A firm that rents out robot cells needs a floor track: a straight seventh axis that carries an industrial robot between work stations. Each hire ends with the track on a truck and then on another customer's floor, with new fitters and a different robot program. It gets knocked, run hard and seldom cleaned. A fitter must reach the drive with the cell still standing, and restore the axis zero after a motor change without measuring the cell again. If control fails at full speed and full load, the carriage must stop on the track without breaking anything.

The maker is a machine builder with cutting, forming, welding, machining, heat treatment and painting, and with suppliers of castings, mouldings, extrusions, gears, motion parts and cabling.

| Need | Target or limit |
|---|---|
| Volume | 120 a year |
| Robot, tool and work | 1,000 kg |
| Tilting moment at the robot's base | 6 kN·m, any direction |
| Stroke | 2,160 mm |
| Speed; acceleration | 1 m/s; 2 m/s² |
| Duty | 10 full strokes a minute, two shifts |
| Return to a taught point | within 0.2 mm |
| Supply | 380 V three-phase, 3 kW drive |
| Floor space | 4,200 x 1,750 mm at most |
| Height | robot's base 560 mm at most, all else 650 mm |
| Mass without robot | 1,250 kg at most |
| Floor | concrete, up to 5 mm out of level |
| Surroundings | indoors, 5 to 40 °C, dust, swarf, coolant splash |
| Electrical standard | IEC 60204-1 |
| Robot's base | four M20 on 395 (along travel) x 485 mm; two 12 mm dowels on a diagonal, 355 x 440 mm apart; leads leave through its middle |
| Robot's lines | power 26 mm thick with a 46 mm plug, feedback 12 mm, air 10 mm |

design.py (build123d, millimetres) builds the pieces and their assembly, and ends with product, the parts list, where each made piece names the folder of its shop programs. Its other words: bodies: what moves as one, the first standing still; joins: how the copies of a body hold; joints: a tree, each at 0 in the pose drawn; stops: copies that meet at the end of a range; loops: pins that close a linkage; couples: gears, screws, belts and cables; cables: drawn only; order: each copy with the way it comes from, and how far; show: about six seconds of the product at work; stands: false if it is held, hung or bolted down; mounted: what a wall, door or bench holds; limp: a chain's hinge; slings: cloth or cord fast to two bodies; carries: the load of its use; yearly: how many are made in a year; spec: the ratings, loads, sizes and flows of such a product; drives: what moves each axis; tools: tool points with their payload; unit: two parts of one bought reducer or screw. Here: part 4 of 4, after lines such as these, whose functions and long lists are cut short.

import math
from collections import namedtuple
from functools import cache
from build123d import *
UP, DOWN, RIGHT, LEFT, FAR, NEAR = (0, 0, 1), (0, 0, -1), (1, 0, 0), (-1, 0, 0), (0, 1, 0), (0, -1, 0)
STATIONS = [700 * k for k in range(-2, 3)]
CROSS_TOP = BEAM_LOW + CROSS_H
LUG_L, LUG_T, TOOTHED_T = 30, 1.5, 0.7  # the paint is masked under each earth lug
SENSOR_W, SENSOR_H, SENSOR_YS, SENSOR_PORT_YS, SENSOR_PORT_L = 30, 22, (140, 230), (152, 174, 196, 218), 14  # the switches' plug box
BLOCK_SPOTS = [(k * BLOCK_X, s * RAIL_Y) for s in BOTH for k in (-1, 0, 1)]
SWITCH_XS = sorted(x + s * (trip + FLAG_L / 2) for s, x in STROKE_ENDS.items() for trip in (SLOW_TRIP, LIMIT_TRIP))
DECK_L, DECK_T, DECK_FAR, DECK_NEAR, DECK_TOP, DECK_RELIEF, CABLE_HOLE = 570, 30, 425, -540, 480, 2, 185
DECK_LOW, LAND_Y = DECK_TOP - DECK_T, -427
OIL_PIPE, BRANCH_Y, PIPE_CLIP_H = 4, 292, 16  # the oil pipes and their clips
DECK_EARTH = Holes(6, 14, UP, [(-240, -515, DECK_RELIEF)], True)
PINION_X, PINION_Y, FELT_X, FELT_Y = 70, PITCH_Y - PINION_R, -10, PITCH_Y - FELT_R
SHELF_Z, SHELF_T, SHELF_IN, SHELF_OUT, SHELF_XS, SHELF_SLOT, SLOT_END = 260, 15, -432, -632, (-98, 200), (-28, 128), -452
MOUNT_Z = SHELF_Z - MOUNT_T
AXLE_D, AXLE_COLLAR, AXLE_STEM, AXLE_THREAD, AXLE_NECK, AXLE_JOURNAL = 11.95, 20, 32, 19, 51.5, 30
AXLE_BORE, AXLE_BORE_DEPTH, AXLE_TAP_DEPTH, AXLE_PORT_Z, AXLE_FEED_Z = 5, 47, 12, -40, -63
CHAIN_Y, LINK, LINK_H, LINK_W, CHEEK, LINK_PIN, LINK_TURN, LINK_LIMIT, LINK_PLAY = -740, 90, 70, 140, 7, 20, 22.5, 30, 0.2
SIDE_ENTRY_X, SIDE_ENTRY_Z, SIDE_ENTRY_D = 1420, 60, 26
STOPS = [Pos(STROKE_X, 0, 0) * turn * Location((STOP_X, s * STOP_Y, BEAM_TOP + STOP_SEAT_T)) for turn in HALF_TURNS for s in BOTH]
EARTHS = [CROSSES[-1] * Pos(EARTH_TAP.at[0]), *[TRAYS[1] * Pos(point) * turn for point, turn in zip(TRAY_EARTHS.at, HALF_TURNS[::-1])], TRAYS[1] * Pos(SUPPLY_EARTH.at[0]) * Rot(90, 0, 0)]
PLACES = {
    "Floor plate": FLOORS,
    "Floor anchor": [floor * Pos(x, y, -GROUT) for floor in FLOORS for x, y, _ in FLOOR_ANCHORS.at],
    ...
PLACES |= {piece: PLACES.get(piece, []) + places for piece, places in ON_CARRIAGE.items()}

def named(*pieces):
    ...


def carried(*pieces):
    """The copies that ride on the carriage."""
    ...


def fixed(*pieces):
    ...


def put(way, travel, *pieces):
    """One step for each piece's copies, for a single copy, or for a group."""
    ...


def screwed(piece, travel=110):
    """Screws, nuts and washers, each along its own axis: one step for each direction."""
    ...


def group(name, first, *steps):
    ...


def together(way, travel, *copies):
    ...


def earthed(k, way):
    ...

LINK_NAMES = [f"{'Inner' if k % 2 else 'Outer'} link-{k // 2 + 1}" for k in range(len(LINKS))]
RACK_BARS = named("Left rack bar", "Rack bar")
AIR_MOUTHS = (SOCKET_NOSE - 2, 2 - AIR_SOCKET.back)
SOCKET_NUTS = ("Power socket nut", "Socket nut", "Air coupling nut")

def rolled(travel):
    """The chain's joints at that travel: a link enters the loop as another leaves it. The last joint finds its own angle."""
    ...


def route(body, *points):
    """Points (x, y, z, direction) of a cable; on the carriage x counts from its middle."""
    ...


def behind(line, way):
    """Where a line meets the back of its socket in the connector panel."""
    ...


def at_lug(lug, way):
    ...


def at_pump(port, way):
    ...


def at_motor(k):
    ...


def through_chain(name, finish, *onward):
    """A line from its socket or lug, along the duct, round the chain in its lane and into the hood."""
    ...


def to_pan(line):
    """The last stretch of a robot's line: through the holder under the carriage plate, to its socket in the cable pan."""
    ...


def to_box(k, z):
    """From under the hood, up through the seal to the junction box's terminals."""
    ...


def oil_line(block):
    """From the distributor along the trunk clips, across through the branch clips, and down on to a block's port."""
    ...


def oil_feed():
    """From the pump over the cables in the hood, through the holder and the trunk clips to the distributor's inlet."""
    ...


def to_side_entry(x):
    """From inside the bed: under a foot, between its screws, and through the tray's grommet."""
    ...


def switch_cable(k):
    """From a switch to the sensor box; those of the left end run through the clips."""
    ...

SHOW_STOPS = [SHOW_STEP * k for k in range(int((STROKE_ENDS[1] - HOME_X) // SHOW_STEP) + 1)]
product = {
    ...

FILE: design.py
    # The cabinet (PLC, servo amplifier with safe speed and safe stop, safety relay, stop button, 16 A breaker, 2 A fuses for brake and pump, 1 A for the switches) stands apart. Each line has a socket of its own in the connector panel, which no other plug fits.
    # 380 V, 3 phases, 6 A rated and 16 A peak, from the amplifier: motor, by the motor socket (30 A) and the orange 4 x 2.5 mm2 cable.
    # 24 V 1 A, from the amplifier's brake output in series with the safety relay's contact: holding brake, by the pair in that cable. It is open only while the amplifier holds torque.
    # 5 V 0.2 A, from the amplifier: absolute encoder and thermistor, by the 8-pole encoder socket and the green cable.
    # 24 V 1 A, from a PLC output: oil pump, and its level switch to an input, by the 4-pole pump socket, the grey cable and the junction box's four terminals.
    # 24 V 0.2 A, from the safety relay: four two-channel switches, by the 12-pole signal socket and the sensor box. The inner two hold the amplifier to a safe 0.25 m/s, and stop it if it is faster.
    # The outer two, like the stop button, open the safety relay: the amplifier brakes at its peak torque, then the torque is cut and the brake drops.
    # From the robot's controller: its power (18 phases of 25 A, brakes, earth: 25 x 2.5 mm2), feedback and air run unbroken from the panel to the sockets in the cable pan, where the robot's own leads plug in through the cable hole.
    # Protective earth, 10 mm2: the cabinet's lead is bolted to the lug outside the tray; from the two lugs inside it, one lead goes to the bed's lug and one to the carriage's.
    "cables": [
        through_chain("robot power", "black rubber", *to_pan("robot power")),
        through_chain("air", "blue plastic", *to_pan("air")),
        through_chain("robot feedback", "black rubber", *to_pan("robot feedback")),
        through_chain("earth", "#9cc020 rubber", (-240, -690, 442, (0.2, 1, 0.2)), (DECK_EARTH.at[0][0], DECK_EARTH.at[0][1] - LUG_L, DECK_LOW + DECK_RELIEF - 4.5, FAR)),
        through_chain("motor", "orange rubber", (-180, CHAIN_Y + 12, 392, RIGHT), (-60, CHAIN_Y + 12, 392, RIGHT), at_motor(0)),
        through_chain("encoder", "green rubber", (-100, CHAIN_Y - 36, 400, RIGHT), at_motor(1)),
        through_chain("pump", "grey rubber", (-240, -770, 378, (0.2, 0.8, -0.6)), (-230, -700, 365, FAR), *to_box(0, 365)),
        {"d": 7, "finish": "grey rubber", "through": route("carriage", at_pump("plug", LEFT), (-140, -755, 360, LEFT), (-220, -675, 360, FAR), *to_box(1, 360))},
        *[switch_cable(k) for k in range(len(SWITCH_XS))],
        {"d": 7, "finish": "yellow rubber", "through": route("bed", (STATIONS[-1] + SENSOR_W / 2 + SENSOR_PORT_L, sum(SENSOR_YS) / 2, CROSS_TOP + SENSOR_H / 2, RIGHT), (1480, 130, CROSS_TOP, NEAR), (1480, 0, 110, (0, -0.6, -0.8)), (1475, -130, 36, NEAR),
                                                          *to_side_entry(4), (SIDE_ENTRY_X + 14, CHAIN_Y + 35, 44, (0.4, -1, 0)), (1540, CHAIN_Y - 55, 52, RIGHT), behind("switches", RIGHT))},
        {"d": 7, "finish": "#9cc020 rubber", "through": route("bed", at_lug(EARTHS[0], RIGHT), (1472, -190, 185, DOWN), (1472, -180, 100, DOWN), (1425, -215, 48, (-0.6, -0.7, -0.3)), *to_side_entry(-4), at_lug(EARTHS[2], LEFT))},
        oil_feed(),
        *[oil_line(block) for block in range(len(BLOCK_SPOTS))],
        {"d": OIL_PIPE, "finish": "white plastic", "through": route("carriage", at_pump("felt", LEFT), (FELT_X, SHELF_OUT - 20, MOUNT_Z + AXLE_PORT_Z, FAR), (FELT_X, FELT_Y - AXLE_COLLAR / 2 - 14, MOUNT_Z + AXLE_PORT_Z, FAR))},
    ],
    "order": [
        *put(UP, 60, "Floor plate", "Floor anchor", "Anchor washer", "Anchor nut"),
        *group("bed", "Near beam-1", *put(FAR, 50, "Cross member", "Far beam"),
               *together(RIGHT, 50, *named("Beam cap")[:2]), *together(LEFT, 50, *named("Beam cap")[2:]),
               *put(DOWN, 50, "Foot"), *together(FAR, 200, *named("Gusset")[:10]), *together(NEAR, 200, *named("Gusset")[10:]),
               *put(UP, 50, "Rail seat", "Stop seat"), *put(NEAR, 50, "Rack seat"), *put(FAR, 50, "Datum pad"), *screwed("Levelling screw", 130), *screwed("Levelling nut")),
        *put(UP, 400, "@bed"), *screwed("Hold-down washer"), *screwed("Hold-down screw"),
        *put(UP, 50, "Rail"), *screwed("Rail screw"), *put(UP, 20, "Rail cap"),
        *[step for k in (1, 2) for step in (
            *group(f"rack {k}", RACK_BARS[k - 1], *put(DOWN, 50, f"Rack-{k}"), *together(DOWN, 50, *named("Rack screw")[13 * k - 13:13 * k]), *put(DOWN, 50, f"Rack dowel-{k}")),  # clamped into the rebate and screwed tight, then drilled and reamed together
            *put(NEAR, 200, f"@rack {k}"))],
        *screwed("Bar screw"), *put(NEAR, 80, "Bar dowel"),  # the bars are slid until a mating rack sits across the joint, and screwed tight; only then are bar and seat drilled and reamed together
        *put(UP, 200, "Trestle", "Cable clip", "Sensor box"), *earthed(1, UP), *screwed("Trestle screw"), *screwed("Clip screw"), *screwed("Sensor box screw"),
        *put(UP, 60, *named("Cover support")), *screwed("Support screw", 20),
        *put(UP, 100, "Switch bracket"), *screwed("Switch bracket screw", 20), *put(UP, 100, "Limit switch"),
        *together(UP, 60, *named("Switch nut")[:4]), *together(DOWN, 60, *named("Switch nut")[4:]),
        *put(NEAR, 50, "Zero block"), *screwed("Zero block screw"),
        *put(LEFT, 700, "Guide block"),
        *group("bracket", "Drive shelf-1", *put(UP, 50, "Drive wall", "Left cheek", "Right cheek", "Drive hanger")),
        *group("pan", "Cable pan-1", *put(NEAR, 40, *carried("Power socket", "Feedback socket", "Air coupling")), *put(FAR, 40, *carried(*SOCKET_NUTS))),
        *group("carriage", "Carriage plate-1", *put(UP, 50, "Robot pad", "Dowel pad"), *put(DOWN, 50, "Datum spacer", "Block spacer"),
               *put(DOWN, 50, "Hanger dowel", "@bracket", "Oil distributor", "Trunk clip", "Branch clip", "Cable holder", "@pan", "Pointer"), *earthed(5, DOWN),
               *screwed("Hanger screw", 50), *screwed("Distributor screw"), *screwed("Pipe clip screw"), *screwed("Holder screw"), *screwed("Pan screw"), *screwed("Pointer screw"),
               *put(DOWN, 50, "Switch flag"), *screwed("Flag screw", 30)),
        *put(UP, 300, "@carriage"), *screwed("Block screw"),
        *[step for k in range(1, len(STOPS) + 1) for step in (*group(f"stop {k}", f"Stop foot-{k}", *put(UP, 30, f"Stop post-{k}")), *put(UP, 150, f"@stop {k}"))],
        *screwed("Stop screw"), *together(UP, 100, *named("Buffer ring")[:4]),
        *together(RIGHT, 250, *named("Buffer")[:2]), *together(LEFT, 250, *named("Buffer")[2:]), *together(RIGHT, 80, *named("Buffer ring")[4:6]), *together(LEFT, 80, *named("Buffer ring")[6:]),
        *group("drive", "Reducer plate-1", *put(DOWN, 50, "Felt axle"), *screwed("Axle nut"), *screwed("Oil fitting", 20), *put(DOWN, 50, "Felt pinion"), *screwed("Felt washer"), *screwed("Felt screw"),
               *together(UP, 120, *named("Reducer", "Reducer output", "Reducer input")), *screwed("Reducer screw", 40), *put(RIGHT, 20, "Pinion key"), *put(DOWN, 80, "Pinion", "Pinion retainer"), *screwed("Retainer screw"),
               {"group": "motor", "steps": [{"put": named("Servo motor", "Motor rotor")}, *put(UP, 20, "Motor key")]}, *put(RIGHT, 80, "@motor"), *screwed("Motor screw", 32),
               *screwed("Hub screw", 60), *screwed("Access plug", 20)),
        *put(NEAR, 300, "@drive"), *screwed("Clamp washer", 30), *screwed("Clamp screw", 40),
        *put(NEAR, 50, "Adjusting block"), *screwed("Adjuster screw"), *screwed("Pull screw"), *screwed("Push screw"), *screwed("Push nut"),
        *put(NEAR, 250, "Pinion guard"), *screwed("Guard screw"), *put(NEAR, 20, "Guard grommet"), *put(LEFT, 30, "Motor plug"),
        *put(UP, 30, "Tray anchor"),
        *group("right tray", "Right tray-1", *put(UP, 80, "Connector panel")),
        *group("tray", "Tray support-2", *put(UP, 80, "Left tray", "@right tray"), *together(DOWN, 50, "Tray support-1", "Tray support-3"), *screwed("Tray screw"), *screwed("Tray nut"),
               *put(NEAR, 20, "Tray splice-1"), *put(FAR, 20, "Tray splice-2", "Tray grommet"), *screwed("Splice screw", 20), *screwed("Splice nut", 20),
               *earthed(2, UP), *earthed(3, UP), *earthed(4, NEAR), *screwed("Earth nut", 20),
               *put(LEFT, 40, *fixed("Power socket", "Motor socket", "Feedback socket", "Air coupling", "Encoder socket", "Pump socket", "Signal socket")), *put(RIGHT, 40, *fixed(*SOCKET_NUTS, "Signal socket nut")),
               *put(UP, 80, "Cable clamp"), *screwed("Cable clamp screw"), *screwed("Cable clamp nut")),
        *put(UP, 40, "@tray"), *screwed("Tray anchor nut", 30),
        # the chain comes linked up; its upper run lies back in the tray until hood and fork are on
        *together(UP, 500, *named("Fixed chain end", "Near tow bracket", "Far tow bracket"), *LINK_NAMES), *screwed("Fixed end screw"), *screwed("Fixed end nut", 15),
        *group("hood", "Hood-1", *put(LEFT, 30, "Left hood wall"), *put(RIGHT, 30, "Right hood wall"), *screwed("Hood nut", 20), *put(LEFT, 20, "Hood grommet"),
               *put(LEFT, 100, "Oil pump"), *screwed("Pump screw")),
        *put(NEAR, 500, "@hood"), *screwed("Hood screw", 14),
        *put(NEAR, 300, "Chain fork"), *screwed("Fork screw"),
        *group("rest", "Chain rest-1", *put(UP, 30, "Chain skid"), *screwed("Skid screw")), *put(DOWN, 30, "@rest"), *screwed("Tow screw"),
        *group("door", "Hood door-1", *screwed("Door nut", 20)), *put(NEAR, 60, "@door"), *screwed("Door screw", 20),
        *put(UP, 100, "Junction box"), *screwed("Box screw"), *put(DOWN, 50, "Box grommet"), *put(UP, 30, "Junction lid"), *screwed("Lid screw"),
        *group("duct", "Duct cover-1", *screwed("Duct nut", 20)), *put(UP, 100, "@duct"), *screwed("Duct screw", 20),
        *put(FAR, 30, "Side shield"), *screwed("Shield screw"),
        *group("right cover", "Right bellows-1", *put(LEFT, 30, "Carriage frame-1"), *put(RIGHT, 30, "End frame-1")), *put(UP, 200, "@right cover"),
        *group("left cover", "Left bellows-1", *put(RIGHT, 30, "Carriage frame-2"), *put(LEFT, 30, "End frame-2")), *put(UP, 200, "@left cover"),
        *screwed("Frame screw"), *put(RIGHT, 50, "End plate-1"), *put(LEFT, 50, "End plate-2"), *screwed("End washer"), *screwed("End bolt"), *screwed("End frame screw"),
    ],
    "show": [{"move": rolled(travel), "seconds": 0.04, "steady": True} for travel in SHOW_STOPS[1:] + SHOW_STOPS[-2::-1]],
    "carries": [{"on": named("Robot pad", "Dowel pad"), "newtons": 10000}],
    "stands": False,
    "mounted": named("Floor plate", "Floor anchor", "Tray support", "Tray anchor"),
    "spec": {"grams": 1000000, "size": [3720, 1550, 570], "volts": 380, "watts": 3000,
             # the robot's air, through the coupling at each end of its hose
             "flows": [{"of": "air", "bar": 6, "bore": 6, "in": list((place * Pos(0, 0, ends[0])).position), "out": list((place * Pos(0, 0, ends[1])).position)}
                       for place, ends in zip(PLACES["Air coupling"], (AIR_MOUTHS, AIR_MOUTHS[::-1]))]},
}
